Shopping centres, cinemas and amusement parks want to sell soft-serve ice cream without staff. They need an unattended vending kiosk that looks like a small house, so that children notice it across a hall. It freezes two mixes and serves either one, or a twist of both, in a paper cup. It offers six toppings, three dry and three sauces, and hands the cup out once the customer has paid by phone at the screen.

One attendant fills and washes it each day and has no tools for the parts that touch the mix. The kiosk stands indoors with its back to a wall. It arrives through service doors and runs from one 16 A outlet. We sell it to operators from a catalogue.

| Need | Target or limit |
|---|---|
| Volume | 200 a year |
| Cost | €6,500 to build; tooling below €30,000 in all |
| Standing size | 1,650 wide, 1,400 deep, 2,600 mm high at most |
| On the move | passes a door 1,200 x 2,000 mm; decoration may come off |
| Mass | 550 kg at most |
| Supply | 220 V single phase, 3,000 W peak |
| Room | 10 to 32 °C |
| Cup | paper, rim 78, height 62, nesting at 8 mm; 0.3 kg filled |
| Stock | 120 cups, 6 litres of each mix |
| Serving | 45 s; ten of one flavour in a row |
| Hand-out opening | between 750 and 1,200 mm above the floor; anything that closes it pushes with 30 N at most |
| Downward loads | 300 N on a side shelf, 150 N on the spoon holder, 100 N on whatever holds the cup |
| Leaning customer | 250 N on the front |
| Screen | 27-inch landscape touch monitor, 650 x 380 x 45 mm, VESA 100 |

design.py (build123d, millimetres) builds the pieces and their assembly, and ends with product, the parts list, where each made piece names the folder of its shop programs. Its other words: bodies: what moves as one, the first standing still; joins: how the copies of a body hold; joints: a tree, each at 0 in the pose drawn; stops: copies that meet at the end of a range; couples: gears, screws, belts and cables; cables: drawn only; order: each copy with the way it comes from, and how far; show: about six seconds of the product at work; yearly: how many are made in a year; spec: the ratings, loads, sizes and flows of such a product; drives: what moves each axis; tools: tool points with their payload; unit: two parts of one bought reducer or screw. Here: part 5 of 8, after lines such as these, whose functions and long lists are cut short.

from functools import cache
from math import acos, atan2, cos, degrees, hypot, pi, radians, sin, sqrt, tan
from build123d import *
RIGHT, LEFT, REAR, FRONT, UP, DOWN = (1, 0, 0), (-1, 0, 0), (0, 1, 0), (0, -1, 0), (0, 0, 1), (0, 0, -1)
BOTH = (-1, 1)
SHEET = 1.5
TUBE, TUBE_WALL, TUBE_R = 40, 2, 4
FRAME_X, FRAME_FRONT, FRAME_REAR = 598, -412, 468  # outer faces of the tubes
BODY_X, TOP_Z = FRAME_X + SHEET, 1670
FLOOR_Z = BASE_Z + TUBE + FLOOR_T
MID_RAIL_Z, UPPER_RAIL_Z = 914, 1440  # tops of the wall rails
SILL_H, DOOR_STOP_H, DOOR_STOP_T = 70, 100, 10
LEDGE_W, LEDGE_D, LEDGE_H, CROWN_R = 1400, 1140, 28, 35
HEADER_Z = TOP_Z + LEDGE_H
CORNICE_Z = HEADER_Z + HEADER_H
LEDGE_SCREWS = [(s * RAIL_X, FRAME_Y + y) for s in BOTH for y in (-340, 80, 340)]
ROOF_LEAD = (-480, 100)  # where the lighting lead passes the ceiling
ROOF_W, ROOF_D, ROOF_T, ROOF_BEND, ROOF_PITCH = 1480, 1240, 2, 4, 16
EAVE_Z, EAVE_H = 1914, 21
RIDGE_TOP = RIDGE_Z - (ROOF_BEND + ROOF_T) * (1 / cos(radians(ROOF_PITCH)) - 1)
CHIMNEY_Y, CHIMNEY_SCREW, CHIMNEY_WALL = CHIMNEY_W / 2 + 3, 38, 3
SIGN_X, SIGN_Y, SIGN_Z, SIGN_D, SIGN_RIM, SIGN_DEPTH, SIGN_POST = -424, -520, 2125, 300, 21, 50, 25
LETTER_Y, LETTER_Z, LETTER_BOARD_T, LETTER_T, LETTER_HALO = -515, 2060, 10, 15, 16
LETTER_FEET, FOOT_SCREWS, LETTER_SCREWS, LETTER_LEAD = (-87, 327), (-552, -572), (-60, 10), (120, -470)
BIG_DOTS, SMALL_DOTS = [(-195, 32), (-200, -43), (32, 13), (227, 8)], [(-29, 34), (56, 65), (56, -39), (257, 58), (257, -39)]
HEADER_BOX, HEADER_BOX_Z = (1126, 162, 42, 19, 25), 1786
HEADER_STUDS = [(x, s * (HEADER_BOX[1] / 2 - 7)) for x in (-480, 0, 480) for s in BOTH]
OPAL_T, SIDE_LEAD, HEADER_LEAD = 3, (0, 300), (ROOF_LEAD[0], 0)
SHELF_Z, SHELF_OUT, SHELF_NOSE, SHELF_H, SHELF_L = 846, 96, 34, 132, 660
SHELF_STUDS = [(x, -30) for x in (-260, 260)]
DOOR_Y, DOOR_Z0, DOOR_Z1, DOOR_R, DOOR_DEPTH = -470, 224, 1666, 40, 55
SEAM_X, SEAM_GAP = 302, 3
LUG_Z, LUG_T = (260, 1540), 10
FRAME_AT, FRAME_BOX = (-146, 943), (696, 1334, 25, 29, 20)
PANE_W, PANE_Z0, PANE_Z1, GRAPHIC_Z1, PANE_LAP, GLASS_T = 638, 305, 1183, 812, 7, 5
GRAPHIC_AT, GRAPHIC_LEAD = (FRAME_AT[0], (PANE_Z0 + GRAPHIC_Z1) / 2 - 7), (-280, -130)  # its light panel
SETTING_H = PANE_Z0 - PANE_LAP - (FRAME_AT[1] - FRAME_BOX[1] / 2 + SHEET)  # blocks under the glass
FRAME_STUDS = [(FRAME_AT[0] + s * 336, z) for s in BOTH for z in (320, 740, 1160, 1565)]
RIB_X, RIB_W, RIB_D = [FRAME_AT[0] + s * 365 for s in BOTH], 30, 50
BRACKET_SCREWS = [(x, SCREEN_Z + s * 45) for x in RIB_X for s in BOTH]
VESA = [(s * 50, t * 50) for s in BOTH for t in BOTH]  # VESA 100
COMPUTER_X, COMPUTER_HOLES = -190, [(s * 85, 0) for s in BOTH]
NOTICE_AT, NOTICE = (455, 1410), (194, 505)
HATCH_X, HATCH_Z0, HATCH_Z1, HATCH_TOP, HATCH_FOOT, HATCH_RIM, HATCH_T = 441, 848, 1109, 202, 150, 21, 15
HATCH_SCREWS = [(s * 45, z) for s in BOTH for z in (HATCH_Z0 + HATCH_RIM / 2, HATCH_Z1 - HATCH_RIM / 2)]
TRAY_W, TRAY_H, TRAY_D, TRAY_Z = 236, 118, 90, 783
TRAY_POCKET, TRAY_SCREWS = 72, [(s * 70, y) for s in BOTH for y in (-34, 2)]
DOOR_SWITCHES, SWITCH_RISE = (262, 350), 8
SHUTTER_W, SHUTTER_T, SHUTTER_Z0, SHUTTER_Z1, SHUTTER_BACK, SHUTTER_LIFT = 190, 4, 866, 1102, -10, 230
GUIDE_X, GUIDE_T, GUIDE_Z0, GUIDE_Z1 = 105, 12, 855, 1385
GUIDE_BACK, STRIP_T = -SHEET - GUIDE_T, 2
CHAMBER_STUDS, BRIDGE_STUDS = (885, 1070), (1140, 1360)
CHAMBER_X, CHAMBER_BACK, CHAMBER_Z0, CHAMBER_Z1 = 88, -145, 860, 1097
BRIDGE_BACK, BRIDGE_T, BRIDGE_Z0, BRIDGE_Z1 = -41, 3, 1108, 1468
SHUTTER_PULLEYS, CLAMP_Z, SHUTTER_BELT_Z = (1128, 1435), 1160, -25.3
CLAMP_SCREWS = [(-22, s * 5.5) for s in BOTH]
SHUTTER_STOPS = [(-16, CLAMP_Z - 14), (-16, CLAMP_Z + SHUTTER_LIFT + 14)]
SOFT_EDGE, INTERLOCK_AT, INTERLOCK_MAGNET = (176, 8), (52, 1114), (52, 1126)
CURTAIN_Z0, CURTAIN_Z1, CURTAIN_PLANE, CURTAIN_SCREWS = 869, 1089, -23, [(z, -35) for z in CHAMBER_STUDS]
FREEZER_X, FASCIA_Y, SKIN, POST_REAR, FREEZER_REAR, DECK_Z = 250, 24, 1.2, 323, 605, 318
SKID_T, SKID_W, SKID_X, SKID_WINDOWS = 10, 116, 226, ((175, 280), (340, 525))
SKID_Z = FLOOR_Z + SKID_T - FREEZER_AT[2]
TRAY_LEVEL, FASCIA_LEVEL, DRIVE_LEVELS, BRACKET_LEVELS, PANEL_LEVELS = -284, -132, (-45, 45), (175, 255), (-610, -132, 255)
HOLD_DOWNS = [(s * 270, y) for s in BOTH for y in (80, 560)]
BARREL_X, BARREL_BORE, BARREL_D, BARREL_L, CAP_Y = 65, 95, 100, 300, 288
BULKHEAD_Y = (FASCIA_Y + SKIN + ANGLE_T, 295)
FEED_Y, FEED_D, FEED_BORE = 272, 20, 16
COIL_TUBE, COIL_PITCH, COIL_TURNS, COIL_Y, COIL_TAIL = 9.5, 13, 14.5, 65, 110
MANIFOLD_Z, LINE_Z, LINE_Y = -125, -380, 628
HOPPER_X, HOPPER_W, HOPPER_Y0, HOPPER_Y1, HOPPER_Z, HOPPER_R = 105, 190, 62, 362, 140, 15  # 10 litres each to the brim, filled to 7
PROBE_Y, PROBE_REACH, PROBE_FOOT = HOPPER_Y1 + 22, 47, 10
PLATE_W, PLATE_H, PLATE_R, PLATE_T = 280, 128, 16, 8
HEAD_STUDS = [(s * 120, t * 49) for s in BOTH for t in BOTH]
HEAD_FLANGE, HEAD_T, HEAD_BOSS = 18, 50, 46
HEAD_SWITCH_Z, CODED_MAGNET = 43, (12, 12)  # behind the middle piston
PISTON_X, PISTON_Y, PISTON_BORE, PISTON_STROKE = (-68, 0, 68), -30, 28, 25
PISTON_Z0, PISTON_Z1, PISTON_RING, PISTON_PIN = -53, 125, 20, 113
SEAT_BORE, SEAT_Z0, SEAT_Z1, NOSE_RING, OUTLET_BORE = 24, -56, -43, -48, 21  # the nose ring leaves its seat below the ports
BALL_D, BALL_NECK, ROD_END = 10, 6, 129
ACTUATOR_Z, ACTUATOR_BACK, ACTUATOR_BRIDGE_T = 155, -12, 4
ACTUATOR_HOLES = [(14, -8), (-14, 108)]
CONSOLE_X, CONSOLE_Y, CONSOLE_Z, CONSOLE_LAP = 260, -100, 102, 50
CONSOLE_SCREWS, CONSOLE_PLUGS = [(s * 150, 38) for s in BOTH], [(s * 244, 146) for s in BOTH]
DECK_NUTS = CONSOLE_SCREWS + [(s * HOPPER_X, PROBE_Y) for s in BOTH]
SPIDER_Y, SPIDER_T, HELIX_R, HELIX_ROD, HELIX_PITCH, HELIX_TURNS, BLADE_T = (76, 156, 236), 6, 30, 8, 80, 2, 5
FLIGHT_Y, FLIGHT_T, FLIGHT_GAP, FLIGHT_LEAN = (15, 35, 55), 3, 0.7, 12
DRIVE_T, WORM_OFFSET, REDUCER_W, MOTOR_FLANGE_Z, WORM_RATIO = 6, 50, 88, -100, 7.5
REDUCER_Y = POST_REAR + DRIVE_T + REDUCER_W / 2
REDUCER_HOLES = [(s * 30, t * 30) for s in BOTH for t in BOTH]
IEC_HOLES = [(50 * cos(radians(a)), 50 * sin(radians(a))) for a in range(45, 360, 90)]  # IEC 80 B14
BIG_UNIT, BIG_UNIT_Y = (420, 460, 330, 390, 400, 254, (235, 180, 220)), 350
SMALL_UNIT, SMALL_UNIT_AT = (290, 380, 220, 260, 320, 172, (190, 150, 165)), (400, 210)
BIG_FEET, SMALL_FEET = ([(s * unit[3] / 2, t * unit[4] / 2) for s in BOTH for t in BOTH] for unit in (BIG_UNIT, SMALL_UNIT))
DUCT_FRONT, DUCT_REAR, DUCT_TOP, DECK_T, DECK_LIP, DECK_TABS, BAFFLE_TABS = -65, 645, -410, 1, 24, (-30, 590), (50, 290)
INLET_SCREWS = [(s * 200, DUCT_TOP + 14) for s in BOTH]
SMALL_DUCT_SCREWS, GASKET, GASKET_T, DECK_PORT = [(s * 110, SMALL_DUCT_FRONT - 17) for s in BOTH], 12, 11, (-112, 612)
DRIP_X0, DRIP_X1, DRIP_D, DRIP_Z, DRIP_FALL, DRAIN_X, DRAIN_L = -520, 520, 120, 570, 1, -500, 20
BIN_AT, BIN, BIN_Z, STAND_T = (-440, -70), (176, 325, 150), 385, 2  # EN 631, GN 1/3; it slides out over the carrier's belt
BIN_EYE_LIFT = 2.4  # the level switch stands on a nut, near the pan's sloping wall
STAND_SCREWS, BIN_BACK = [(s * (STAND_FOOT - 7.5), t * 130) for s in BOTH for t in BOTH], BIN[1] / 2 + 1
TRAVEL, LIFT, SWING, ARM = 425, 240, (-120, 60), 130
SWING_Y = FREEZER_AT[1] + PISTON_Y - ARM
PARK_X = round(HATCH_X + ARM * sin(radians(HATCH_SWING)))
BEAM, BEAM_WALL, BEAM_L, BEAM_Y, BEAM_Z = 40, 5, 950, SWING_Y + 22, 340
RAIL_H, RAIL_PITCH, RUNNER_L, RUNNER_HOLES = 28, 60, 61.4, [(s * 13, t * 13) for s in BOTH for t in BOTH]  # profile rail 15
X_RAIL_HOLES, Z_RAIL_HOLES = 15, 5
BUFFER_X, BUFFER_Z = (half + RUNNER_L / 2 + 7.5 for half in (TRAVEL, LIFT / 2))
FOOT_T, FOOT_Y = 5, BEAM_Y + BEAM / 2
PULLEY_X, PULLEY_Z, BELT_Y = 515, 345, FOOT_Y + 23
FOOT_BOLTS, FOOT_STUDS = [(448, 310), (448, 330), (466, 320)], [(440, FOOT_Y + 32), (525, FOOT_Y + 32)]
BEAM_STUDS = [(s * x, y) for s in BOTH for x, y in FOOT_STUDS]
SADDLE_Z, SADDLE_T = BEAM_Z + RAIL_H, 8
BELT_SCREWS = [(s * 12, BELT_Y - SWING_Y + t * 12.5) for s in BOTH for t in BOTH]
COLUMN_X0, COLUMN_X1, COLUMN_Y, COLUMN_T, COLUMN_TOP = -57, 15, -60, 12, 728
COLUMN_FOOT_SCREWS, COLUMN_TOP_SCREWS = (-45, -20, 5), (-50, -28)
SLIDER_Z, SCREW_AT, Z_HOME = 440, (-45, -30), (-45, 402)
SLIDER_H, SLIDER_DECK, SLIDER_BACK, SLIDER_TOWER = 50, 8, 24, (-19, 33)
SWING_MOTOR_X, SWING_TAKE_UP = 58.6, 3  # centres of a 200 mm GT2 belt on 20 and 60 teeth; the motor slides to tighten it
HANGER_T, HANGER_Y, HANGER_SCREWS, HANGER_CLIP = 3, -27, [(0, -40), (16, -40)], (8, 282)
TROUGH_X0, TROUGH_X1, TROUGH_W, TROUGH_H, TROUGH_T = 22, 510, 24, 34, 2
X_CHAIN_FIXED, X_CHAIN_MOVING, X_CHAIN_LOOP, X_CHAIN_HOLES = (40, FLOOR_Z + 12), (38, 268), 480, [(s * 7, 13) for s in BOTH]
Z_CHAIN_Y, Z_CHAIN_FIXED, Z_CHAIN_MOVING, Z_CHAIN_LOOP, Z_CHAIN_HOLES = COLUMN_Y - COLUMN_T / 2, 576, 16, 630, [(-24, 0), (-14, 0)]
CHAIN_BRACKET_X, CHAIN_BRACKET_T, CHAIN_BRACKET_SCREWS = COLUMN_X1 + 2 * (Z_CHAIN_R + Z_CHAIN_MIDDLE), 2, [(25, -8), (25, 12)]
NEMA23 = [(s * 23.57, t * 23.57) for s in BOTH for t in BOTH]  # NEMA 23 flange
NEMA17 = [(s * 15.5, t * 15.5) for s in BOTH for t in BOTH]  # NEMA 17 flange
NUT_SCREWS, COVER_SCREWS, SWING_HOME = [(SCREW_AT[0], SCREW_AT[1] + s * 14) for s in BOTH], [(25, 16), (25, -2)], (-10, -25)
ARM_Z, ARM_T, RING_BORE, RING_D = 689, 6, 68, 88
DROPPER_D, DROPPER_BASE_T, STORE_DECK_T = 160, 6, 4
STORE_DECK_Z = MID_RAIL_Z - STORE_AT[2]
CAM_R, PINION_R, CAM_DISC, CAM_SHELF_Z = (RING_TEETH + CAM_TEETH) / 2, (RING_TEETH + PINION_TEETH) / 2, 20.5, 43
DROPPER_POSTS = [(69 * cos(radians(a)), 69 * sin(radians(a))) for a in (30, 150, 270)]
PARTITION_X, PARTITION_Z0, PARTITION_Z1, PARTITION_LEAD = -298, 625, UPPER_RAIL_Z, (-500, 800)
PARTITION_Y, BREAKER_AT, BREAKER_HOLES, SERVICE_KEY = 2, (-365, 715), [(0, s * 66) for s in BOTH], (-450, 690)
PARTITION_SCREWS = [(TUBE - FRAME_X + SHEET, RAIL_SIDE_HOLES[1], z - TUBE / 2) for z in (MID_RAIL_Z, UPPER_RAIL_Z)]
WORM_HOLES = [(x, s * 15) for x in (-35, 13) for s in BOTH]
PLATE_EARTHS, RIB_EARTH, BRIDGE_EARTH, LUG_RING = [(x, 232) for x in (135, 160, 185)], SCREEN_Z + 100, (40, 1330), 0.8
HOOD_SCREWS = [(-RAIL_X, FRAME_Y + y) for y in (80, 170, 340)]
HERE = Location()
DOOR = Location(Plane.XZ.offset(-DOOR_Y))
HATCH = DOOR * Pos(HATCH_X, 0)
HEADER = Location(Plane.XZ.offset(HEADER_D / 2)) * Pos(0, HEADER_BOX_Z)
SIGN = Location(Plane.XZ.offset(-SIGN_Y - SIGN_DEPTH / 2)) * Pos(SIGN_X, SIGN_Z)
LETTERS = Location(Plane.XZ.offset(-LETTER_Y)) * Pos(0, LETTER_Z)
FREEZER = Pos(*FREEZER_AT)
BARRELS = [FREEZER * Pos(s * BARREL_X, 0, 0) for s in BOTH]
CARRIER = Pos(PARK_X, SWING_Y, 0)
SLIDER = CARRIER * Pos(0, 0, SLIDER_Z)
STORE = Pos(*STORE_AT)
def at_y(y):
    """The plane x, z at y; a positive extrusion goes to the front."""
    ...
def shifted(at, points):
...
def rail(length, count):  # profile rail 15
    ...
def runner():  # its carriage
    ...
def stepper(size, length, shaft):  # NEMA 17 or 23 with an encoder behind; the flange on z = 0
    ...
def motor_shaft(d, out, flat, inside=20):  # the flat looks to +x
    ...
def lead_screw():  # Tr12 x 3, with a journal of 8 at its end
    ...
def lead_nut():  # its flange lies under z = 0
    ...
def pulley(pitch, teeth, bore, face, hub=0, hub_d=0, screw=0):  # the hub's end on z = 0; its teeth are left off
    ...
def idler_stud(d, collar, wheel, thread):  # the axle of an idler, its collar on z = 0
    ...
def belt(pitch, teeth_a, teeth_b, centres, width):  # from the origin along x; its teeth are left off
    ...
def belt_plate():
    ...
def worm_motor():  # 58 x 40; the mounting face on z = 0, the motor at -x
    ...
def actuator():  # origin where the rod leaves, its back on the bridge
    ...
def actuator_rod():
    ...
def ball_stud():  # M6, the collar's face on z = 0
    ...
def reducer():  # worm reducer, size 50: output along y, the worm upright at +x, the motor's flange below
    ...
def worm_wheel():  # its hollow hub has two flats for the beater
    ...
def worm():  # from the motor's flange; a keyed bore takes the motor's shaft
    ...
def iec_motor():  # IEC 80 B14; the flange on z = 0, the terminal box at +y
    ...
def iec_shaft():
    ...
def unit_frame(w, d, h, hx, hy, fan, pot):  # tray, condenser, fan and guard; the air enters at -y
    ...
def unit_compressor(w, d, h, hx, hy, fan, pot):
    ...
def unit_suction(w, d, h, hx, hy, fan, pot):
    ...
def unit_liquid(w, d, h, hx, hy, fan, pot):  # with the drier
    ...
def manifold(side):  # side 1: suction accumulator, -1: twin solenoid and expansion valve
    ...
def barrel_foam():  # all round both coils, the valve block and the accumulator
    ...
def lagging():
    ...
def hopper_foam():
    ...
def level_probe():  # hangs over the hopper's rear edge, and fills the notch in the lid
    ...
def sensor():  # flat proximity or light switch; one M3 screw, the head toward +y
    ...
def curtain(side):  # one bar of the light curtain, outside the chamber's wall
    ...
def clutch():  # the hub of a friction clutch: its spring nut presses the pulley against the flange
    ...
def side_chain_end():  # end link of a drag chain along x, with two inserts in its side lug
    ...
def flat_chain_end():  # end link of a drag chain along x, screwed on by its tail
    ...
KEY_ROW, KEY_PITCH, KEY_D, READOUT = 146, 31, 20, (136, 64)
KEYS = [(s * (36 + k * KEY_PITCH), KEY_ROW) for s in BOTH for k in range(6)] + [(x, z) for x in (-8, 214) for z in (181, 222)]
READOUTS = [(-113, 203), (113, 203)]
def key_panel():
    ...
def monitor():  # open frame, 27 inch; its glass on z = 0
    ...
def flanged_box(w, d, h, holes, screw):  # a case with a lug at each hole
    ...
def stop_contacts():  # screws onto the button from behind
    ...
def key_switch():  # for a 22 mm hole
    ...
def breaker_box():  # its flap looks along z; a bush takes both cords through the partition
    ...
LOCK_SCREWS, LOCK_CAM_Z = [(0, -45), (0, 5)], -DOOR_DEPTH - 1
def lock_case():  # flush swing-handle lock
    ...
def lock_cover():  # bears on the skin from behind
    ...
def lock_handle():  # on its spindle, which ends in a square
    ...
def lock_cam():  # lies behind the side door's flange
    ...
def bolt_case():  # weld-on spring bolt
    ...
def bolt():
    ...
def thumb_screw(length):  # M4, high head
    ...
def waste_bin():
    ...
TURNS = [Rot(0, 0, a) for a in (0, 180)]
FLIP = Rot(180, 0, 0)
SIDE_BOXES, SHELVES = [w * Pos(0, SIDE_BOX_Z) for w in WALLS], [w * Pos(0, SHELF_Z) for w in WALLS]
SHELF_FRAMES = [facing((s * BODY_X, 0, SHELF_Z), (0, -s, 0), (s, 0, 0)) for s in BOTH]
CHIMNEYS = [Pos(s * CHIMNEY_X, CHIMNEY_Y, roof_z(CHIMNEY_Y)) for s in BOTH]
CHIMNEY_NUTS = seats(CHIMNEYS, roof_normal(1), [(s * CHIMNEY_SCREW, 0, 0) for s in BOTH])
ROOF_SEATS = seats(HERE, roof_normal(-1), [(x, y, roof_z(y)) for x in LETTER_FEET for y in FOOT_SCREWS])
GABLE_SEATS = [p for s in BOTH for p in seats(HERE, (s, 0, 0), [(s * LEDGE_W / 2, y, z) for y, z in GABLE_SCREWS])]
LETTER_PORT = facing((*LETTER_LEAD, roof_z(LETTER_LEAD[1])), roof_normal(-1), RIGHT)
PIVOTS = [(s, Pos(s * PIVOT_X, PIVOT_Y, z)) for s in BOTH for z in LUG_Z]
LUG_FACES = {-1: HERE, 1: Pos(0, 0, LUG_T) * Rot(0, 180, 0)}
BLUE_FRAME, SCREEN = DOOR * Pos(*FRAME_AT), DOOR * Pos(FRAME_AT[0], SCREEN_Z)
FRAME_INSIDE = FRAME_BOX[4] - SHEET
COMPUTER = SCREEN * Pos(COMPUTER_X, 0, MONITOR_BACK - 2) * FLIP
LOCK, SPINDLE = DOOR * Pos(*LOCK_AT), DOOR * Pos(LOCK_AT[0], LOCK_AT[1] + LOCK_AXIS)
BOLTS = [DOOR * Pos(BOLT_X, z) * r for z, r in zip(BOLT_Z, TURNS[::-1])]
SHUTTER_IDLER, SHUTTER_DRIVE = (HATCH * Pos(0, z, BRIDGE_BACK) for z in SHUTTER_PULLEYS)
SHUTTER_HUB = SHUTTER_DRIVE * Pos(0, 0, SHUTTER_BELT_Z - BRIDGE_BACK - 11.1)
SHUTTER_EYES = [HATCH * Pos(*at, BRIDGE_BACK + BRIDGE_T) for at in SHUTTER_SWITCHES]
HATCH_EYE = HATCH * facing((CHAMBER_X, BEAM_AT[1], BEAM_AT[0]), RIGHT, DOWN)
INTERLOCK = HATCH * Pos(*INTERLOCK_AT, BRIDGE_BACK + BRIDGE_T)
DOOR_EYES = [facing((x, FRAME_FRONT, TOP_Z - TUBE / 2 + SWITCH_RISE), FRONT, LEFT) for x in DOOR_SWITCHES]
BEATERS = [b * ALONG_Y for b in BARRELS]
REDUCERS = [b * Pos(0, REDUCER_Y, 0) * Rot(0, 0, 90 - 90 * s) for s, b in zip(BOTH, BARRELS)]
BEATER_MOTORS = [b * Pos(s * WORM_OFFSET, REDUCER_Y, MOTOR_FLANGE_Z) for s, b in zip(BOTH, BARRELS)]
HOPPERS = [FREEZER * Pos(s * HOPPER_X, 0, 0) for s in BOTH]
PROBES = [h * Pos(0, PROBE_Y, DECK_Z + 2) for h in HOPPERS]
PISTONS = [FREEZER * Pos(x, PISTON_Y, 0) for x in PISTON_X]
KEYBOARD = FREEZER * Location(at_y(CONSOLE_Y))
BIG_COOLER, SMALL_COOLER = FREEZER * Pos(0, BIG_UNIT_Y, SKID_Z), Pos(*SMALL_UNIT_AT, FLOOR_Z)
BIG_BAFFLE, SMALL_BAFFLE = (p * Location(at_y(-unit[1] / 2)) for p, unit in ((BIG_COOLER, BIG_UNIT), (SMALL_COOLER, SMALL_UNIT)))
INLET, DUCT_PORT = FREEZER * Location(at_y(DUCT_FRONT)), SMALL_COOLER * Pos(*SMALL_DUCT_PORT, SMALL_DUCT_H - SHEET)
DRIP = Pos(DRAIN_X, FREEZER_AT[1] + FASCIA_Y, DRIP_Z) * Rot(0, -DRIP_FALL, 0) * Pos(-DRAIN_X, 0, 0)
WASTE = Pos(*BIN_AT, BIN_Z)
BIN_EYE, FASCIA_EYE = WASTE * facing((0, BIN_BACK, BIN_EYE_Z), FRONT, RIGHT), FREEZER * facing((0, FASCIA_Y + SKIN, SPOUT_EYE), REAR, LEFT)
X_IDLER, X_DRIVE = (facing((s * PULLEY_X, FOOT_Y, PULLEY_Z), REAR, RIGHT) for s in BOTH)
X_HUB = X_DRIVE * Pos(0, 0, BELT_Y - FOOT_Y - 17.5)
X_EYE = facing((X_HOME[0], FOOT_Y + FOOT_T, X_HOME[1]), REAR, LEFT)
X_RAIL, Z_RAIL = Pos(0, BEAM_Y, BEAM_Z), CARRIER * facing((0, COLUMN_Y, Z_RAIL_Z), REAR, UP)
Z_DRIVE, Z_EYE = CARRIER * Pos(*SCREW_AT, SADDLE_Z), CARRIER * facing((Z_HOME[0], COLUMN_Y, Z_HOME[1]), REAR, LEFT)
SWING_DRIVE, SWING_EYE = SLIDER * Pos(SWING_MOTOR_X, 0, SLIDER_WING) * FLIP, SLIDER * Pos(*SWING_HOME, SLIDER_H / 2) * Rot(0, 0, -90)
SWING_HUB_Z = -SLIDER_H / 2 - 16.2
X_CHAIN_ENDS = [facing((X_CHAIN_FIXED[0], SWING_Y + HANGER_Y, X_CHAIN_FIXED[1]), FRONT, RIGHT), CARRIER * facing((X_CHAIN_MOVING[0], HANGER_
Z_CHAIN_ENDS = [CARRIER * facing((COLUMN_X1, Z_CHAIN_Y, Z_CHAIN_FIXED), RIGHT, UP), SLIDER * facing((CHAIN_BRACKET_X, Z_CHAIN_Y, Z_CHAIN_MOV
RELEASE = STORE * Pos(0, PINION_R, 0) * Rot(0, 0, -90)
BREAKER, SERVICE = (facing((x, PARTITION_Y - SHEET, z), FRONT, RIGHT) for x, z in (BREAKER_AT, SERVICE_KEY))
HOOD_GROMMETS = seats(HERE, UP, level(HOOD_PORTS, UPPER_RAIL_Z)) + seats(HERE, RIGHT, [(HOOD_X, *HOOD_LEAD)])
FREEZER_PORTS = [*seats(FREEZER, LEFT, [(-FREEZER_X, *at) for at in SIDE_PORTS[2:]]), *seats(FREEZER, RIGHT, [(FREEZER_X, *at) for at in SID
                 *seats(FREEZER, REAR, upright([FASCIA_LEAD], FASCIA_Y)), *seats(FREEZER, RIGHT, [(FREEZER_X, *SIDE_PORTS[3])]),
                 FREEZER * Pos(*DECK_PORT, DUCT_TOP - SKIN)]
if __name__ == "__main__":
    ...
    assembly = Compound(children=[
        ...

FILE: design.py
        *[p * make_shelf() for p in SHELF_FRAMES],  # Shelf
        *[p * Pos(0, 0, z) * make_shelf_end() for p in SHELF_FRAMES for z in (-SHELF_L / 2, SHELF_L / 2 - SHEET)],  # Shelf end
        *[p * make_shelf_back() for p in SHELVES],  # Shelf back
        *[p * weld_stud(5, 12) for p in seats(SHELVES, DOWN, level(SHELF_STUDS, 0))],  # Shelf stud
        *[p * flange_nut(5) for p in seats(SHELVES, DOWN, level(SHELF_STUDS, -SHEET))],  # Flange nut
        Pos(0, 0, TOP_Z) * make_ledge_plate(),  # Ledge plate-1
        *[Pos(0, 0, TOP_Z + SHEET) * r * make_ledge_band() for r in TURNS],  # Ledge band
        *[Pos(0, 0, z) * make_ledge_ring() for z in (HEADER_Z - SHEET, CORNICE_Z)],  # Ledge ring
        Pos(0, 0, HEADER_Z) * make_header_front(),  # Header front-1
        Pos(0, 0, HEADER_Z) * TURNS[1] * make_header_back(),  # Header back-1
        *[Pos(0, 0, CORNICE_Z + SHEET) * r * make_cornice_band() for r in TURNS],  # Cornice band
        *[p * button_screw(5, 12) for p in seats(HERE, UP, level(LEDGE_SCREWS, TOP_Z + SHEET))],  # Ledge screw
        HEADER * Pos(0, 0, HEADER_BOX[4] - SHEET) * make_header_rim(),  # Header rim-1
        *[HEADER * r * make_header_rim_band() for r in TURNS],  # Header rim band
        *[p * weld_stud(5, 30) for p in seats(HEADER, DOWN, level(HEADER_STUDS, HEADER_BOX[4] - SHEET))],  # Header stud
        HEADER * Pos(0, 0, HEADER_BOX[4] - SHEET - OPAL_T) * make_header_opal(),  # Header opal-1
        HEADER * box_light(HEADER_BOX, HEADER_LEAD),  # Header light-1
        *[p * flange_nut(5) for p in seats(HEADER, DOWN, level(HEADER_STUDS, -SHEET))],  # Flange nut
        HERE * make_roof(),  # Roof-1
        *[facing((x, 0, EAVE_Z), RIGHT, REAR) * make_barge_board() for x in (-ROOF_W / 2, ROOF_W / 2 - ROOF_T)],  # Barge board
        *[facing((x, 0, 0), RIGHT, REAR) * make_gable() for x in (SHEET - LEDGE_W / 2, LEDGE_W / 2 - SHEET - ROOF_T)],  # Gable
        facing((0, 1.5, RIDGE_TOP), FRONT, RIGHT) * make_cresting(),  # Cresting-1
        Pos(SIGN_X, SIGN_Y, roof_z(SIGN_Y)) * make_sign_post(),  # Sign post-1
        SIGN * make_sign_drum(),  # Sign drum-1
        SIGN * make_sign_back(),  # Sign back-1
        SIGN * Pos(0, 0, ROOF_T) * disc(SIGN_D - 20, 12),  # Sign light-1
        SIGN * Pos(0, 0, SIGN_DEPTH - 2 * OPAL_T) * make_sign_face(),  # Sign face-1
        SIGN * Pos(0, 0, SIGN_DEPTH - OPAL_T) * make_sign_ring(),  # Sign ring-1
        *[p * make_chimney() for p in CHIMNEYS],  # Chimney
        *[p * rivet_nut(4, CHIMNEY_WALL) for p in CHIMNEY_NUTS],  # Chimney nut
        *[p * FLIP * Pos(0, 0, ROOF_T) * button_screw(4, 12) for p in CHIMNEY_NUTS],  # Chimney screw
        *[Pos(x, 0, 0) * make_letter_foot() for x in LETTER_FEET],  # Letter foot
        *[p * FLIP * rivet_nut(4) for p in ROOF_SEATS],  # Roof nut
        *[p * Pos(0, 0, 3) * button_screw(4, 12) for p in ROOF_SEATS],  # Letter screw
        LETTERS * make_letter_board(),  # Letter board-1
        LETTERS * Pos(0, 0, LETTER_BOARD_T) * make_left_character(),  # Left character-1
        LETTERS * Pos(0, 0, LETTER_BOARD_T) * make_middle_character(),  # Middle character-1
        LETTERS * Pos(0, 0, LETTER_BOARD_T) * make_right_character(),  # Right character-1
        *[LETTERS * Pos(x, y, LETTER_BOARD_T) * make_big_dot() for x, y in BIG_DOTS],  # Big dot
        *[LETTERS * Pos(x, y, LETTER_BOARD_T) * make_small_dot() for x, y in SMALL_DOTS],  # Small dot
        LETTERS * Pos(sum(LETTER_FEET) / 2, -5, -6) * plate(370, 60, 3, 6),  # Letter light-1
        *[p * button_screw(4, 12) for p in seats(LETTERS, DOWN, [(x, y, -3) for x in LETTER_FEET for y in LETTER_SCREWS])],  # Letter screw
        *[p * Pos(0, 0, -SHEET) * FLIP * rivet_nut(4) for p in GABLE_SEATS],  # Gable nut
        *[p * button_screw(4, 10) for p in GABLE_SEATS],  # Gable screw
        Pos(*ROOF_LEAD, TOP_Z) * grommet(25, SHEET),  # Ceiling grommet-1
        LETTER_PORT * FLIP * grommet(25, ROOF_T),  # Roof grommet-1
        Pos(SIGN_X, SIGN_Y, roof_z(SIGN_Y) - 6) * disc(10, POST_H + 12, 7),  # Post liner-1
        DOOR * make_main_door(),  # Main door-1
        *[Pos(-BODY_X, DOOR_Y, z) * make_main_door_cap() for z in (DOOR_Z0, DOOR_Z1 - SHEET)],  # Main door cap
        *[Pos(x, DOOR_Y + SHEET + RIB_D / 2, DOOR_Z0 + SHEET) * make_door_rib() for x in RIB_X],  # Door rib
        *[p * Pos(0, 0, LUG_T + 1) * LUG_FACES[s] * make_door_lug() for s, p in PIVOTS],  # Door lug
        *[p * Pos(0, 0, LUG_T + 1) * FLIP * bush(10, 12, 10, 18) for s, p in PIVOTS],  # Pivot bush
        *[p * Pos(0, 0, LUG_T + 12) * shoulder_screw() for s, p in PIVOTS],  # Pivot screw
        BLUE_FRAME * Pos(0, 0, FRAME_INSIDE) * make_door_frame(),  # Door frame-1
        *[BLUE_FRAME * r * make_door_frame_band() for r in TURNS],  # Door frame band
        *[p * weld_stud(5, 30) for p in seats(DOOR, DOWN, level(FRAME_STUDS, FRAME_INSIDE))],  # Door frame stud
        *[p * make_frame_spacer() for p in seats(DOOR, UP, level(FRAME_STUDS, 0))],  # Frame spacer
        *[p * flange_nut(5) for p in seats(DOOR, DOWN, level(FRAME_STUDS, -SHEET))],  # Flange nut
        DOOR * Pos(FRAME_AT[0], (PANE_Z0 + PANE_Z1) / 2, FRAME_INSIDE - GLASS_T) * plate(PANE_W + 2 * PANE_LAP, PANE_Z1 - PANE_Z0 + 2 * PANE_LAP, 3, GLASS_T),  # Glass-1
        *[DOOR * Pos(FRAME_AT[0] + s * 160, PANE_Z0 - PANE_LAP - SETTING_H / 2, FRAME_INSIDE - 10) * plate(80, SETTING_H, 1, 10) for s in BOTH],  # Setting block
        DOOR * Pos(FRAME_AT[0], (PANE_Z0 - PANE_LAP + GRAPHIC_Z1) / 2, FRAME_INSIDE - GLASS_T - OPAL_T) * make_graphic_panel(),  # Graphic panel-1
        DOOR * Pos(*GRAPHIC_AT) * graphic_light(),  # Graphic light-1
        SCREEN * Pos(0, 0, FRAME_INSIDE) * monitor(),  # Touchscreen-1
        SCREEN * make_screen_bracket(),  # Screen bracket-1
        *[p * button_screw(4, 8) for p in seats(SCREEN, DOWN, level(VESA, MONITOR_BACK - 2))],  # Screen screw
        *[p * rivet_nut(4) for p in seats(DOOR, UP, level([*BRACKET_SCREWS, (RIB_X[0], RIB_EARTH)], -SHEET - RIB_D))],  # Rib nut
        *[p * button_screw(4, 10) for p in seats(DOOR, DOWN, level(BRACKET_SCREWS, -SHEET - RIB_D - 2))],  # Bracket screw
        *[p * weld_stud(5, 12) for p in seats(COMPUTER, UP, level(COMPUTER_HOLES, 0))],  # Computer stud
        COMPUTER * flanged_box(150, 110, 28, COMPUTER_HOLES, 6),  # Computer-1
        *[p * flange_nut(5) for p in seats(COMPUTER, UP, level(COMPUTER_HOLES, 3))],  # Flange nut
        LOCK * lock_case(),  # Lock-1
        SPINDLE * lock_handle(),  # Lock handle-1
        LOCK * lock_cover(),  # Lock cover-1
        *[p * button_screw(4, 10) for p in seats(LOCK, DOWN, level(LOCK_SCREWS, -22))],  # Lock screw
        SPINDLE * lock_cam(),  # Lock cam-1
        *[p * button_screw(4, 8) for p in seats(SPINDLE, DOWN, [(0, 0, LOCK_CAM_Z - 3)])],  # Lock cam screw
        *[facing((SEAM_X, FRAME_FRONT, z), FRONT, RIGHT) * disc(16, 3) for z in (TOP_Z - TUBE / 2, FLOOR_Z + DOOR_STOP_H - 12)],  # Door buffer
        *[p * sensor() for p in DOOR_EYES],  # Door switch
        *[p * button_screw(3, 10) for p in seats(DOOR_EYES, UP, [(0, 0, 3)])],  # Door switch screw
        *[p * disc(12, 25) for p in seats(HERE, DOWN, [(x, FRAME_FRONT - 18, DOOR_Z1 - SHEET) for x in DOOR_SWITCHES])],  # Door magnet
        DOOR * make_side_door(),  # Side door-1
        *[Pos(BODY_X, DOOR_Y, z) * Rot(0, 180, 0) * make_side_door_cap() for z in (DOOR_Z0 + SHEET, DOOR_Z1)],  # Side door cap
        *[p * bolt_case() for p in BOLTS],  # Bolt case
        *[p * bolt() for p in BOLTS],  # Bolt
        DOOR * Pos(*NOTICE_AT) * make_instruction_panel(),  # Instruction panel-1
        HATCH * make_hatch_surround(),  # Hatch surround-1
        HATCH * Pos(0, TRAY_Z) * make_spoon_tray(),  # Spoon tray-1
        *[p * tapping_screw(4.2, 13) for p in seats(HATCH, DOWN, level(HATCH_SCREWS + shifted((0, TRAY_Z), TRAY_SCREWS), -SHEET))],  # Hatch screw
        *[HATCH * Pos(s * GUIDE_X, 0, -SHEET - STRIP_T) * make_stud_strip() for s in BOTH],  # Stud strip
        *[p * disc(5, 20) for p in seats(HATCH, DOWN, [(s * GUIDE_X, z, -SHEET) for s in BOTH for z in CHAMBER_STUDS + BRIDGE_STUDS])],  # Guide stud
        Pos(HATCH_X - GUIDE_X, DOOR_Y + SHEET, GUIDE_Z0) * make_left_guide(),  # Left guide-1
        Pos(HATCH_X + GUIDE_X, DOOR_Y + SHEET, GUIDE_Z0) * make_right_guide(),  # Right guide-1
        HATCH * Pos(0, 0, SHUTTER_BACK) * make_shutter(),  # Shutter-1
        HATCH * Pos(0, SHUTTER_Z0 - SOFT_EDGE[1] / 2, SHUTTER_BACK) * plate(*SOFT_EDGE, 1, SHUTTER_T),  # Shutter edge-1
        HATCH * Pos(*INTERLOCK_MAGNET, SHUTTER_BACK) * FLIP * disc(*CODED_MAGNET),  # Shutter magnet-1
        HATCH * Pos(0, CLAMP_Z, SHUTTER_BACK) * FLIP * make_shutter_clamp(),  # Shutter clamp-1
        *[p * tapping_screw(2.9, 13) for p in seats(HATCH, UP, level(shifted((0, CLAMP_Z), CLAMP_SCREWS), SHUTTER_BACK + SHUTTER_T))],  # Shutter screw
        HATCH * make_chamber(),  # Chamber-1
        Pos(HATCH_X, DOOR_Y, CHAMBER_Z0) * make_chamber_floor(),  # Chamber floor-1
        Pos(HATCH_X, DOOR_Y, CHAMBER_Z1 - SKIN) * make_chamber_top(),  # Chamber top-1
        HATCH_EYE * sensor(),  # Hatch beam-1
        HATCH_EYE * Pos(0, 0, 3) * button_screw(3, 8),  # Long sensor screw-1
        HATCH_EYE * Pos(0, 0, -SKIN) * FLIP * hex_nut(3, 5.5, 2.4),  # Sensor nut-1
        HATCH * curtain(-1),  # Curtain sender-1
        HATCH * curtain(1),  # Curtain receiver-1
        *[p * button_screw(3, 6) for s in BOTH for p in seats(HATCH, (-s, 0, 0), [(s * (CHAMBER_X - SKIN), *at) for at in CURTAIN_SCREWS])],  # Sensor screw
        HATCH * make_shutter_bridge(),  # Shutter bridge-1
        *[p * flange_nut(5) for p in seats(HATCH, DOWN, [(s * GUIDE_X, z, GUIDE_BACK - t) for studs, t in ((CHAMBER_STUDS, SKIN), (BRIDGE_STUDS, BRIDGE_T)) for z in studs for s in BOTH])],  # Flange nut
        SHUTTER_DRIVE * worm_motor(),  # Shutter motor-1
        SHUTTER_DRIVE * motor_shaft(8, 15, 1),  # Shutter motor shaft-1
        *[p * button_screw(4, 8) for p in seats(SHUTTER_DRIVE, UP, level(WORM_HOLES, BRIDGE_T))],  # Shutter motor screw
        SHUTTER_HUB * clutch(),  # Shutter clutch-1
        SHUTTER_HUB * Pos(0, 0, 7) * pulley(2, 30, 12, 7),  # Shutter pulley-1
        *[p * set_screw(3, 5) for p in seats(SHUTTER_HUB, RIGHT, [(8, 0, 3.5)])],  # Shutter pulley screw
        SHUTTER_IDLER * Pos(0, 0, BRIDGE_T) * idler_stud(5, 8.5, 8.2, 9),  # Shutter idler stud-1
        SHUTTER_IDLER * Pos(0, 0, SHUTTER_BELT_Z - BRIDGE_BACK - 4.1) * pulley(2, 30, 5.06, 7),  # Shutter idler-1
        SHUTTER_IDLER * FLIP * flange_nut(5),  # Shutter idler nut-1
        HATCH * Pos(0, SHUTTER_PULLEYS[0], SHUTTER_BELT_Z) * Rot(0, 0, 90) * belt(2, 30, 30, SHUTTER_PULLEYS[1] - SHUTTER_PULLEYS[0], 6),  # Shutter belt-1
        *[p * sensor() for p in SHUTTER_EYES],  # Shutter switch
        *[p * button_screw(3, 6) for p in seats(SHUTTER_EYES, UP, [(0, 0, 3)])],  # Sensor screw
        INTERLOCK * sensor(),  # Shutter interlock-1
        INTERLOCK * Pos(0, 0, 3) * button_screw(3, 6),  # Sensor screw-7
        *[p * headed_pin(3, 6, 8, 14) for p in seats(HATCH, UP, level(SHUTTER_STOPS, BRIDGE_BACK + BRIDGE_T))],  # Shutter buffer
        *[FREEZER * Pos(s * SKID_X, 0, SKID_Z - SKID_T / 2) * Rot(0, 90 - 90 * s, 0) * Pos(0, 0, -SKID_T / 2) * make_skid() for s in BOTH],  # Skid
        *[FREEZER * Pos(s * FREEZER_X, y, SKID_Z) * Rot(0, 0, 90 * k) * make_freezer_post() for k, (s, y) in enumerate(((-1, FASCIA_Y + SKIN), (1, FASCIA_Y + SKIN), (1, POST_REAR), (-1, POST_REAR)))],  # Freezer post
        *[FREEZER * Location(at_y(y + 3)) * make_bulkhead() for y in BULKHEAD_Y],  # Bulkhead
        FREEZER * Location(at_y(PLATE_T)) * make_front_plate(),  # Front plate-1
        *[p * weld_stud(8, 30) for p in seats(FREEZER, FRONT, upright(HEAD_STUDS, 0))],  # Head stud
        *[p * make_cylinder() for p in BEATERS],  # Cylinder
        *[p * Pos(0, 0, CAP_Y) * make_cylinder_cap() for p in BEATERS],  # Cylinder cap
        *[p * Pos(0, FEED_Y, BARREL_BORE / 2) * make_feed_tube() for p in BARRELS],  # Feed tube
        *[p * Pos(0, 0, COIL_Y) * TURNS[1] * make_evaporator_coil() for p in BEATERS],  # Evaporator coil
        FREEZER * Pos(0, COIL_ENDS[0], MANIFOLD_Z) * manifold(-1),  # Valve block-1
        FREEZER * Pos(0, COIL_ENDS[1], MANIFOLD_Z) * manifold(1),  # Accumulator-1
        FREEZER * make_suction_line(),  # Suction line-1
        FREEZER * make_liquid_line(),  # Liquid line-1
        BIG_COOLER * unit_frame(*BIG_UNIT),  # Freezing unit-1
        BIG_COOLER * unit_compressor(*BIG_UNIT),  # Freezing unit compressor-1
        BIG_COOLER * unit_suction(*BIG_UNIT),  # Freezing unit suction pipe-1
        BIG_COOLER * unit_liquid(*BIG_UNIT),  # Freezing unit drier-1
        *[p * cap_screw(8, 10) for p in seats(BIG_COOLER, UP, level(BIG_FEET, 2))],  # Freezing unit screw
        FREEZER * make_machine_deck(),  # Machine deck-1
        BIG_BAFFLE * make_freezer_baffle(),  # Freezer baffle-1
        BIG_BAFFLE * coil_gasket(BIG_UNIT),  # Freezer gasket-1
        *[p * rivet_nut(4, DECK_T) for p in seats(INLET, DOWN, level(INLET_SCREWS, 0))],  # Inlet nut
        INLET * make_inlet_panel(),  # Inlet panel-1
        *[p * thumb_screw(10) for p in seats(INLET, UP, level(INLET_SCREWS, SHEET))],  # Cover screw
        FREEZER * lagging(),  # Suction lagging-1
        HOPPERS[0] * make_left_hopper(),  # Left hopper-1
        HOPPERS[1] * make_right_hopper(),  # Right hopper-1
        *[p * Location(at_y(y)) * make_hopper_end() for p in HOPPERS for y in (HOPPER_Y0 + SKIN, HOPPER_Y1)],  # Hopper end
        FREEZER * make_hopper_coil(),  # Hopper coil-1
        FREEZER * Pos(0, 0, DECK_Z) * make_top_deck(),  # Top deck-1
        *[p * rivet_nut(4) for p in seats(FREEZER, DOWN, level(DECK_NUTS, DECK_Z + 2))],  # Deck nut
        FREEZER * barrel_foam(),  # Barrel foam-1
        FREEZER * hopper_foam(),  # Hopper foam-1
        *[p * Pos(0, 0, CAP_Y) * disc(23, 20, 20.04) for p in BEATERS],  # Shaft bush
        *[p * Pos(0, 0, CAP_Y) * bell_seal() for p in BEATERS],  # Shaft seal
        FREEZER * Location(at_y(POST_REAR + DRIVE_T)) * make_drive_plate(),  # Drive plate-1
        *[p * reducer() for p in REDUCERS],  # Reducer
        *[p * Pos(0, 0, REDUCER_Y) * worm_wheel() for p in BEATERS],  # Worm wheel
        *[p * worm() for p in BEATER_MOTORS],  # Worm
        *[p * cap_screw(8, 16) for p in seats(BARRELS, FRONT, upright(REDUCER_HOLES, POST_REAR))],  # Reducer screw
        *[p * iec_motor() for p in BEATER_MOTORS],  # Beater motor
        *[p * iec_shaft() for p in BEATER_MOTORS],  # Beater motor shaft
        *[p * hex_bolt(20) for p in seats(BEATER_MOTORS, UP, level(IEC_HOLES, 10))],  # Beater motor bolt
        *[p * cap_screw(5, 12) for p in seats(FREEZER, REAR, upright(post_holes(DRIVE_LEVELS), POST_REAR + DRIVE_T))],  # Drive plate screw
        *[p * make_beater_shaft() for p in BEATERS],  # Beater shaft
        *[p * Pos(0, 0, y) * make_spider() for p in BEATERS for y in SPIDER_Y],  # Spider

        *[p * Pos(0, 0, SPIDER_Y[0]) * make_beater_helix() for p in BEATERS],  # Beater helix
        *[p * Pos(0, 0, y) * TURNS[k % 2] * Rot(FLIGHT_LEAN, 0, 0) * make_flight() for p in BEATERS for k, y in enumerate(FLIGHT_Y)],  # Flight
        *[p * r * facing(BLADE_ROOT, BLADE_LEAD, UP) * make_scraper() for p in BEATERS for r in TURNS],  # Scraper
        FREEZER * Location(at_y(FASCIA_Y + SKIN)) * make_fascia(),  # Fascia-1
        FREEZER * Location(at_y(FASCIA_Y)) * make_head_surround(),  # Head surround-1
        *[p * button_screw(5, 10) for p in seats(FREEZER, FRONT, upright(post_holes([FASCIA_LEVEL]), FASCIA_Y))],  # Fascia screw
        FASCIA_EYE * sensor(),  # Spout eye-1
        FASCIA_EYE * Pos(0, 0, -SKIN) * FLIP * button_screw(3, 8),  # Long sensor screw-2
        FASCIA_EYE * Pos(0, 0, 3) * hex_nut(3, 5.5, 2.4),  # Sensor nut-2
        *[FREEZER * facing((x, 0, 0), RIGHT, REAR) * make_freezer_side() for x in (-FREEZER_X - SKIN, FREEZER_X)],  # Freezer side
        *[p * button_screw(5, 8) for s in BOTH for p in seats(FREEZER, (s, 0, 0), [(s * (FREEZER_X + SKIN), y, z) for y, z in SIDE_SCREWS])],  # Freezer side screw
        *[p * grommet(40, SKIN) for p in FREEZER_PORTS],  # Freezer grommet
        *[p * cap_screw(6, 25) for p in seats(FREEZER, UP, level(HOLD_DOWNS, SKID_Z))],  # Hold-down screw
        FREEZER * make_head(),  # Head-1
        *[p * Pos(0, 0, -0.3 * HEAD_CORD) * o_ring(HEAD_RING, HEAD_CORD) for p in BEATERS],  # Head ring
        *[p * bush(12, 14, 9, 20) for p in BEATERS],  # Head bush
        FREEZER * Location(at_y(CODED_MAGNET[1] - MAGNET_POCKET[1])) * Pos(0, HEAD_SWITCH_Z) * disc(*CODED_MAGNET),  # Shutter magnet-2
        *[p * Pos(0, 0, SEAT_Z0) * make_spout() for p in PISTONS],  # Spout
        *[p * hand_nut() for p in seats(FREEZER, FRONT, upright(HEAD_STUDS, -HEAD_FLANGE))],  # Hand nut
        *[p * make_piston() for p in PISTONS],  # Piston
        *[p * Pos(0, 0, PISTON_RING) * o_ring(23, PISTON_CORD) for p in PISTONS],  # Piston ring
        *[p * Pos(0, 0, NOSE_RING) * o_ring(19, PISTON_CORD) for p in PISTONS],  # Nose ring
        FREEZER * make_actuator_bridge(),  # Actuator bridge-1
        *[p * button_screw(5, 12) for p in seats(FREEZER, FRONT, upright(post_holes(BRACKET_LEVELS), FASCIA_Y - ACTUATOR_BRIDGE_T))],  # Bridge screw
        *[p * Pos(0, 0, ACTUATOR_Z) * actuator() for p in PISTONS],  # Draw actuator
        *[p * Pos(0, 0, ACTUATOR_Z) * actuator_rod() for p in PISTONS],  # Draw rod
        *[p * button_screw(4, 8) for p in seats([p * Pos(0, 0, ACTUATOR_Z) for p in PISTONS], FRONT, upright(ACTUATOR_HOLES, ACTUATOR_BACK - PISTON_Y - 3))],  # Actuator screw
        *[p * Pos(0, 0, ROD_END) * ball_stud() for p in PISTONS],  # Piston pin
        FREEZER * make_console(),  # Console-1
        *[FREEZER * facing((x, 0, 0), RIGHT, REAR) * make_console_end() for x in (-CONSOLE_X, CONSOLE_X - SKIN)],  # Console end
        *[p * thumb_screw(10) for p in seats(FREEZER, UP, level(CONSOLE_SCREWS, CONSOLE_TOP))],  # Cover screw
        KEYBOARD * key_panel(),  # Key panel-1
        *[KEYBOARD * Pos(x, y, 1.5) * plate(READOUT[0] - 0.2, READOUT[1] - 0.2, 4, 2) for x, y in READOUTS],  # Readout
        *[KEYBOARD * Pos(x, y, 4) * disc(KEY_D, 1.5) for x, y in KEYS],  # Key
        *[p * hole_plug() for p in seats(KEYBOARD, UP, level(CONSOLE_PLUGS, 0))],  # Console plug
        *[p * Pos(0, FEED_Y, HOPPER_Z + SKIN) * make_air_tube() for p in BARRELS],  # Air tube
        *[p * Pos(0, (HOPPER_Y0 + HOPPER_Y1) / 2, DECK_Z + 2) * make_hopper_lid() for p in HOPPERS],  # Hopper lid
        *[p * level_probe() for p in PROBES],  # Level probe
        *[p * cap_screw(4, 20) for p in seats(PROBES, UP, [(0, 0, PROBE_FOOT)])],  # Probe screw
        SMALL_COOLER * unit_frame(*SMALL_UNIT),  # Hopper unit-1
        SMALL_COOLER * unit_compressor(*SMALL_UNIT),  # Hopper unit compressor-1
        SMALL_COOLER * unit_suction(*SMALL_UNIT),  # Hopper unit suction pipe-1
        SMALL_COOLER * unit_liquid(*SMALL_UNIT),  # Hopper unit drier-1
        *[p * flange_nut(8) for p in seats(SMALL_COOLER, UP, level(SMALL_FEET, 2))],  # Foot nut
        SMALL_COOLER * make_duct(),  # Duct-1
        SMALL_COOLER * make_duct_front(),  # Duct front-1
        SMALL_BAFFLE * make_duct_baffle(),  # Duct baffle-1
        SMALL_BAFFLE * coil_gasket(SMALL_UNIT),  # Duct gasket-1
        DUCT_PORT * grommet(40, SHEET),  # Lead grommet-1
        *[p * button_screw(5, 12) for p in seats(SMALL_COOLER, UP, level(SMALL_DUCT_SCREWS, SHEET))],  # Panel screw
        DRIP * make_drip_tray(),  # Drip tray-1
        *[DRIP * facing((x, 0, 0), RIGHT, REAR) * make_drip_tray_end() for x in (DRIP_X0 - SKIN, DRIP_X1)],  # Drip tray end
        DRIP * Pos(DRAIN_X, -25, SKIN) * FLIP * make_drain(),  # Drain-1
        *[p * button_screw(5, 10) for p in seats(FREEZER, FRONT, upright(post_holes([TRAY_LEVEL]), FASCIA_Y - SKIN))],  # Fascia screw
        *[Pos(*BIN_AT, FLOOR_Z) * r * make_bin_stand() for r in TURNS],  # Bin stand
        WASTE * make_bin_guide(),  # Bin guide-1
        *[p * button_screw(5, 12) for p in seats(Pos(*BIN_AT, FLOOR_Z), UP, level(STAND_SCREWS, STAND_T))],  # Panel screw
        BIN_EYE * Pos(0, 0, BIN_EYE_LIFT) * sensor(),  # Bin switch-1
        BIN_EYE * Pos(0, 0, -STAND_T) * FLIP * button_screw(3, 10),  # Door switch screw-3
        BIN_EYE * Pos(0, 0, BIN_EYE_LIFT + 3) * hex_nut(3, 5.5, 2.4),  # Sensor nut-3
        BIN_EYE * hex_nut(3, 5.5, BIN_EYE_LIFT),  # Sensor nut-4
        WASTE * waste_bin(),  # Waste bin-1
        facing((0, BEAM_Y, BEAM_Z - BEAM / 2), RIGHT, REAR) * make_beam(),  # Beam-1
        HERE * make_idler_foot(),  # Idler foot-1
        HERE * make_motor_foot(),  # Motor foot-1
        *[p * cap_screw(5, 12) for p in seats(HERE, REAR, [(s * x, FOOT_Y + FOOT_T, z) for s in BOTH for x, z in FOOT_BOLTS])],  # Foot screw
        *[p * flange_nut(8) for p in seats(HERE, UP, level(BEAM_STUDS, FLOOR_Z + FOOT_T))],  # Foot nut
        X_RAIL * rail(910, X_RAIL_HOLES),  # Beam rail-1
        X_RAIL * Pos(PARK_X, 0, 0) * runner(),  # Beam runner-1
        *[p * cap_screw(4, 16) for p in seats(X_RAIL, UP, [(x, 0, 9.7) for x in rail_holes(X_RAIL_HOLES)])],  # Rail screw
        *[X_RAIL * Pos(s * BUFFER_X, 0, 0) * headed_pin(4, 10, 15, 20) for s in BOTH],  # Beam buffer
        X_DRIVE * stepper(23, 76, 8),  # Carriage motor-1
        X_DRIVE * motor_shaft(8, 21, 0.5, 30),  # Carriage motor shaft-1
        *[p * cap_screw(5, 10) for p in seats(X_DRIVE, DOWN, level(NEMA23, -5))],  # Carriage motor screw
        X_HUB * pulley(5, 20, 8, 16, 8, 23, 4),  # Carriage pulley-1
        *[p * set_screw(4, 8) for p in seats(X_HUB, RIGHT, [(11.5, 0, 4)])],  # Carriage pulley screw
        X_IDLER * Pos(0, 0, FOOT_T) * idler_stud(8, 8.4, 19, 14),  # Carriage idler stud-1
        X_IDLER * Pos(0, 0, BELT_Y - FOOT_Y - 9.5) * pulley(5, 20, 8.06, 16),  # Carriage idler-1
        X_IDLER * FLIP * flange_nut(8),  # Carriage idler nut-1
        X_IDLER * Pos(0, 0, BELT_Y - FOOT_Y) * belt(5, 20, 20, 2 * PULLEY_X, 15),  # Carriage belt-1
        X_EYE * sensor(),  # Carriage home-1
        X_EYE * Pos(0, 0, 3) * button_screw(3, 6),  # Sensor screw-8
        CARRIER * Pos(0, 0, SADDLE_Z) * make_saddle(),  # Saddle-1
        *[p * cap_screw(4, 12) for p in seats(CARRIER, UP, level(shifted((0, BEAM_Y - SWING_Y), RUNNER_HOLES), COLUMN_Z))],  # Saddle screw
        CARRIER * Pos(0, BELT_Y - SWING_Y, SADDLE_Z) * FLIP * make_belt_block(),  # Belt block-1
        CARRIER * Pos(0, BELT_Y - SWING_Y, SADDLE_Z - BELT_BLOCK_T - 6) * belt_plate(),  # Belt plate-1
        *[p * cap_screw(4, 20) for p in seats(CARRIER, UP, level(BELT_SCREWS, COLUMN_Z))],  # Belt screw
        CARRIER * facing((0, COLUMN_Y, COLUMN_Z), FRONT, RIGHT) * make_column(),  # Column-1
        *[p * cap_screw(5, 16) for p in seats(CARRIER, DOWN, [(x, COLUMN_Y - COLUMN_T / 2, SADDLE_Z) for x in COLUMN_FOOT_SCREWS])],  # Column screw
        Z_RAIL * rail(300, Z_RAIL_HOLES),  # Column rail-1
        Z_RAIL * Pos(-LIFT / 2, 0, 0) * runner(),  # Column runner-1
        *[p * cap_screw(4, 16) for p in seats(Z_RAIL, UP, [(x, 0, 9.7) for x in rail_holes(Z_RAIL_HOLES)])],  # Rail screw
        *[Z_RAIL * Pos(s * BUFFER_Z, 0, 0) * headed_pin(4, 10, 15, 20) for s in BOTH],  # Lift buffer
        CARRIER * make_cable_hanger(),  # Cable hanger-1
        *[p * cap_screw(5, 10) for p in seats(CARRIER, DOWN, level(HANGER_SCREWS, SADDLE_Z - HANGER_T))],  # Hanger screw
        Z_EYE * sensor(),  # Lift home-1
        Z_EYE * Pos(0, 0, 3) * button_screw(3, 8),  # Long sensor screw-3
        Z_DRIVE * stepper(23, 56, 12),  # Lift motor-1
        Z_DRIVE * lead_screw(),  # Lead screw-1
        SLIDER * Pos(*SCREW_AT, -SLIDER_H / 2) * lead_nut(),  # Lead nut-1
        *[p * cap_screw(5, 12) for p in seats(Z_DRIVE, DOWN, level(NEMA23, -5))],  # Lift motor screw
        CARRIER * Pos(0, 0, COLUMN_TOP) * make_column_cap(),  # Column cap-1
        CARRIER * Pos(*SCREW_AT, COLUMN_TOP) * FLIP * bush(8, 10, 9, 15),  # Screw bush-1
        *[p * cap_screw(5, 16) for p in seats(CARRIER, UP, [(x, COLUMN_Y - COLUMN_T / 2, COLUMN_TOP + SADDLE_T) for x in COLUMN_TOP_SCREWS])],  # Column screw
        SLIDER * make_slider(),  # Slider-1
        *[p * cap_screw(4, 60) for p in seats(SLIDER, REAR, upright(RUNNER_HOLES, SLIDER_BACK))],  # Slider screw
        *[p * cap_screw(4, 12) for p in seats(SLIDER, UP, level(NUT_SCREWS, SLIDER_WING))],  # Lead nut screw
        *[SLIDER * Pos(0, 0, z) * disc(28, 8, 17.2) for z in (-SLIDER_H / 2, SLIDER_H / 2 - 8)],  # Swing bearing
        *[SLIDER * Pos(0, 0, z) * disc(17.1, 8, 12) for z in (-SLIDER_H / 2, SLIDER_H / 2 - 8)],  # Swing bearing ring
        SWING_DRIVE * stepper(17, 40, 5),  # Swing motor-1
        SWING_DRIVE * motor_shaft(5, 24, 0.5, 30),  # Swing motor shaft-1
        *[p * cap_screw(3, 12) for p in seats(SWING_DRIVE, UP, level(NEMA17, SLIDER_DECK))],  # Swing motor screw
        SLIDER * Pos(SWING_MOTOR_X, 0, SWING_HUB_Z) * pulley(2, 20, 5, 7, 7, 14, 3),  # Swing motor pulley-1
        *[p * set_screw(3, 5) for p in seats(SLIDER, RIGHT, [(SWING_MOTOR_X + 7, 0, SWING_HUB_Z + 3.5)])],  # Swing motor pulley screw
        SLIDER * Pos(0, 0, SWING_HUB_Z + 11.1) * belt(2, 60, 20, SWING_MOTOR_X, 6),  # Swing belt-1
        SLIDER * Pos(0, 0, SLIDER_H / 2) * make_drip_cover(),  # Drip cover-1
        *[p * button_screw(3, 6) for p in seats(SLIDER, UP, level(COVER_SCREWS, SLIDER_H / 2 + 1))],  # Drip cover screw
        SLIDER * make_chain_bracket(),  # Chain bracket-1
        *[p * button_screw(3, 8) for p in seats(SLIDER, FRONT, upright(CHAIN_BRACKET_SCREWS, SLIDER_FRONT - CHAIN_BRACKET_T))],  # Chain screw
        *[p * side_chain_end() for p in X_CHAIN_ENDS],  # Carriage chain end
        *[p * flat_chain_end() for p in Z_CHAIN_ENDS],  # Lift chain end
        *[p * button_screw(3, 8) for end, t in zip(X_CHAIN_ENDS, (TROUGH_T, HANGER_T)) for p in seats(end, DOWN, level(X_CHAIN_HOLES, -t))],  # Chain screw
        *[p * button_screw(3, 8) for p in seats(Z_CHAIN_ENDS, UP, level(Z_CHAIN_HOLES, 3))],  # Chain screw
        SWING_EYE * sensor(),  # Swing home-1
        SWING_EYE * Pos(0, 0, 3) * button_screw(3, 8),  # Long sensor screw-4
        SLIDER * make_swing_post(),  # Swing post-1
        SLIDER * Pos(0, 0, POST_TOP) * make_cup_arm(),  # Cup arm-1
        *[p * spring_pin(4, 35) for p in seats(SLIDER, FRONT, [(0, 8, FLAG_Z)])],  # Swing flag
        SLIDER * Pos(0, 0, -SLIDER_H / 2 - 1) * disc(18, 1, 12.1),  # Swing shim-1
        SLIDER * Pos(0, 0, SWING_HUB_Z) * pulley(2, 60, 12, 7, 7, 26, 4),  # Swing pulley-1
        *[p * set_screw(4, 6) for p in seats(SLIDER, RIGHT, [(12, 0, SWING_HUB_Z + 3.5)])],  # Swing pulley screw
        CARRIER * Pos(0, ARM, ARM_Z + ARM_T + CUP_SEAT) * cups(1),  # Cup-1
        HERE * make_partition(),  # Partition-1
        *[p * button_screw(5, 12) for p in seats(HERE, RIGHT, PARTITION_SCREWS)],  # Partition screw
        facing(*upright([PARTITION_LEAD], PARTITION_Y), FRONT, RIGHT) * grommet(25, SHEET),  # Partition grommet-1
        *[p * rivet_nut(4, SHEET) for p in seats(BREAKER, DOWN, level(BREAKER_HOLES, 0))],  # Partition nut
        BREAKER * breaker_box(),  # Breaker-1
        *[p * button_screw(4, 12) for p in seats(BREAKER, UP, level(BREAKER_HOLES, 3))],  # Module screw
        SERVICE * key_switch(),  # Service key-1
        SERVICE * Pos(0, 0, -SHEET) * FLIP * stop_contacts(),  # Service contacts-1
        HERE * make_electrics_hood(),  # Electrics hood-1
        *[p * grommet(40, SHEET) for p in HOOD_GROMMETS],  # Lead grommet
        *[p * button_screw(5, 12) for p in seats(HERE, UP, level(HOOD_SCREWS, UPPER_RAIL_Z + SHEET))],  # Panel screw
        STORE * Pos(0, 0, STORE_DECK_Z) * make_store_deck(),  # Store deck-1
        *[STORE * Pos(x, y, DROPPER_BASE_T) * make_dropper_post() for x, y in DROPPER_POSTS],  # Dropper post
        STORE * Pos(0, 0, DROPPER_BASE_T) * make_dropper_shell(),  # Dropper shell-1
        STORE * make_dropper_base(),  # Dropper base-1
        STORE * make_cup_sleeve(),  # Cup sleeve-1
        STORE * Pos(0, 0, DROPPER_BASE_T + 0.1) * make_ring_gear(),  # Ring gear-1
        *[STORE * Rot(0, 0, a) * Pos(CAM_R, 0, 0) * make_cup_cam() for a in range(0, 360, 60)],  # Cup cam
        RELEASE * worm_motor(),  # Release motor-1
        RELEASE * motor_shaft(8, 22, 1),  # Release motor shaft-1
        *[p * sunk_screw(4, 10) for p in seats(STORE, UP, level(DROPPER_MOTOR_HOLES, DROPPER_BASE_T))],  # Release motor screw
        RELEASE * Pos(0, 0, DROPPER_BASE_T + 0.1) * make_dropper_pinion(),  # Dropper pinion-1
        *[p * set_screw(4, 6) for p in seats(RELEASE, RIGHT, [(PINION_HUB / 2, 0, DROPPER_BASE_T + 0.1 + PINION_SCREW)])],  # Pinion screw
        *[p * button_screw(5, 16) for p in seats(STORE, DOWN, level(DROPPER_POSTS, 0))],  # Store screw
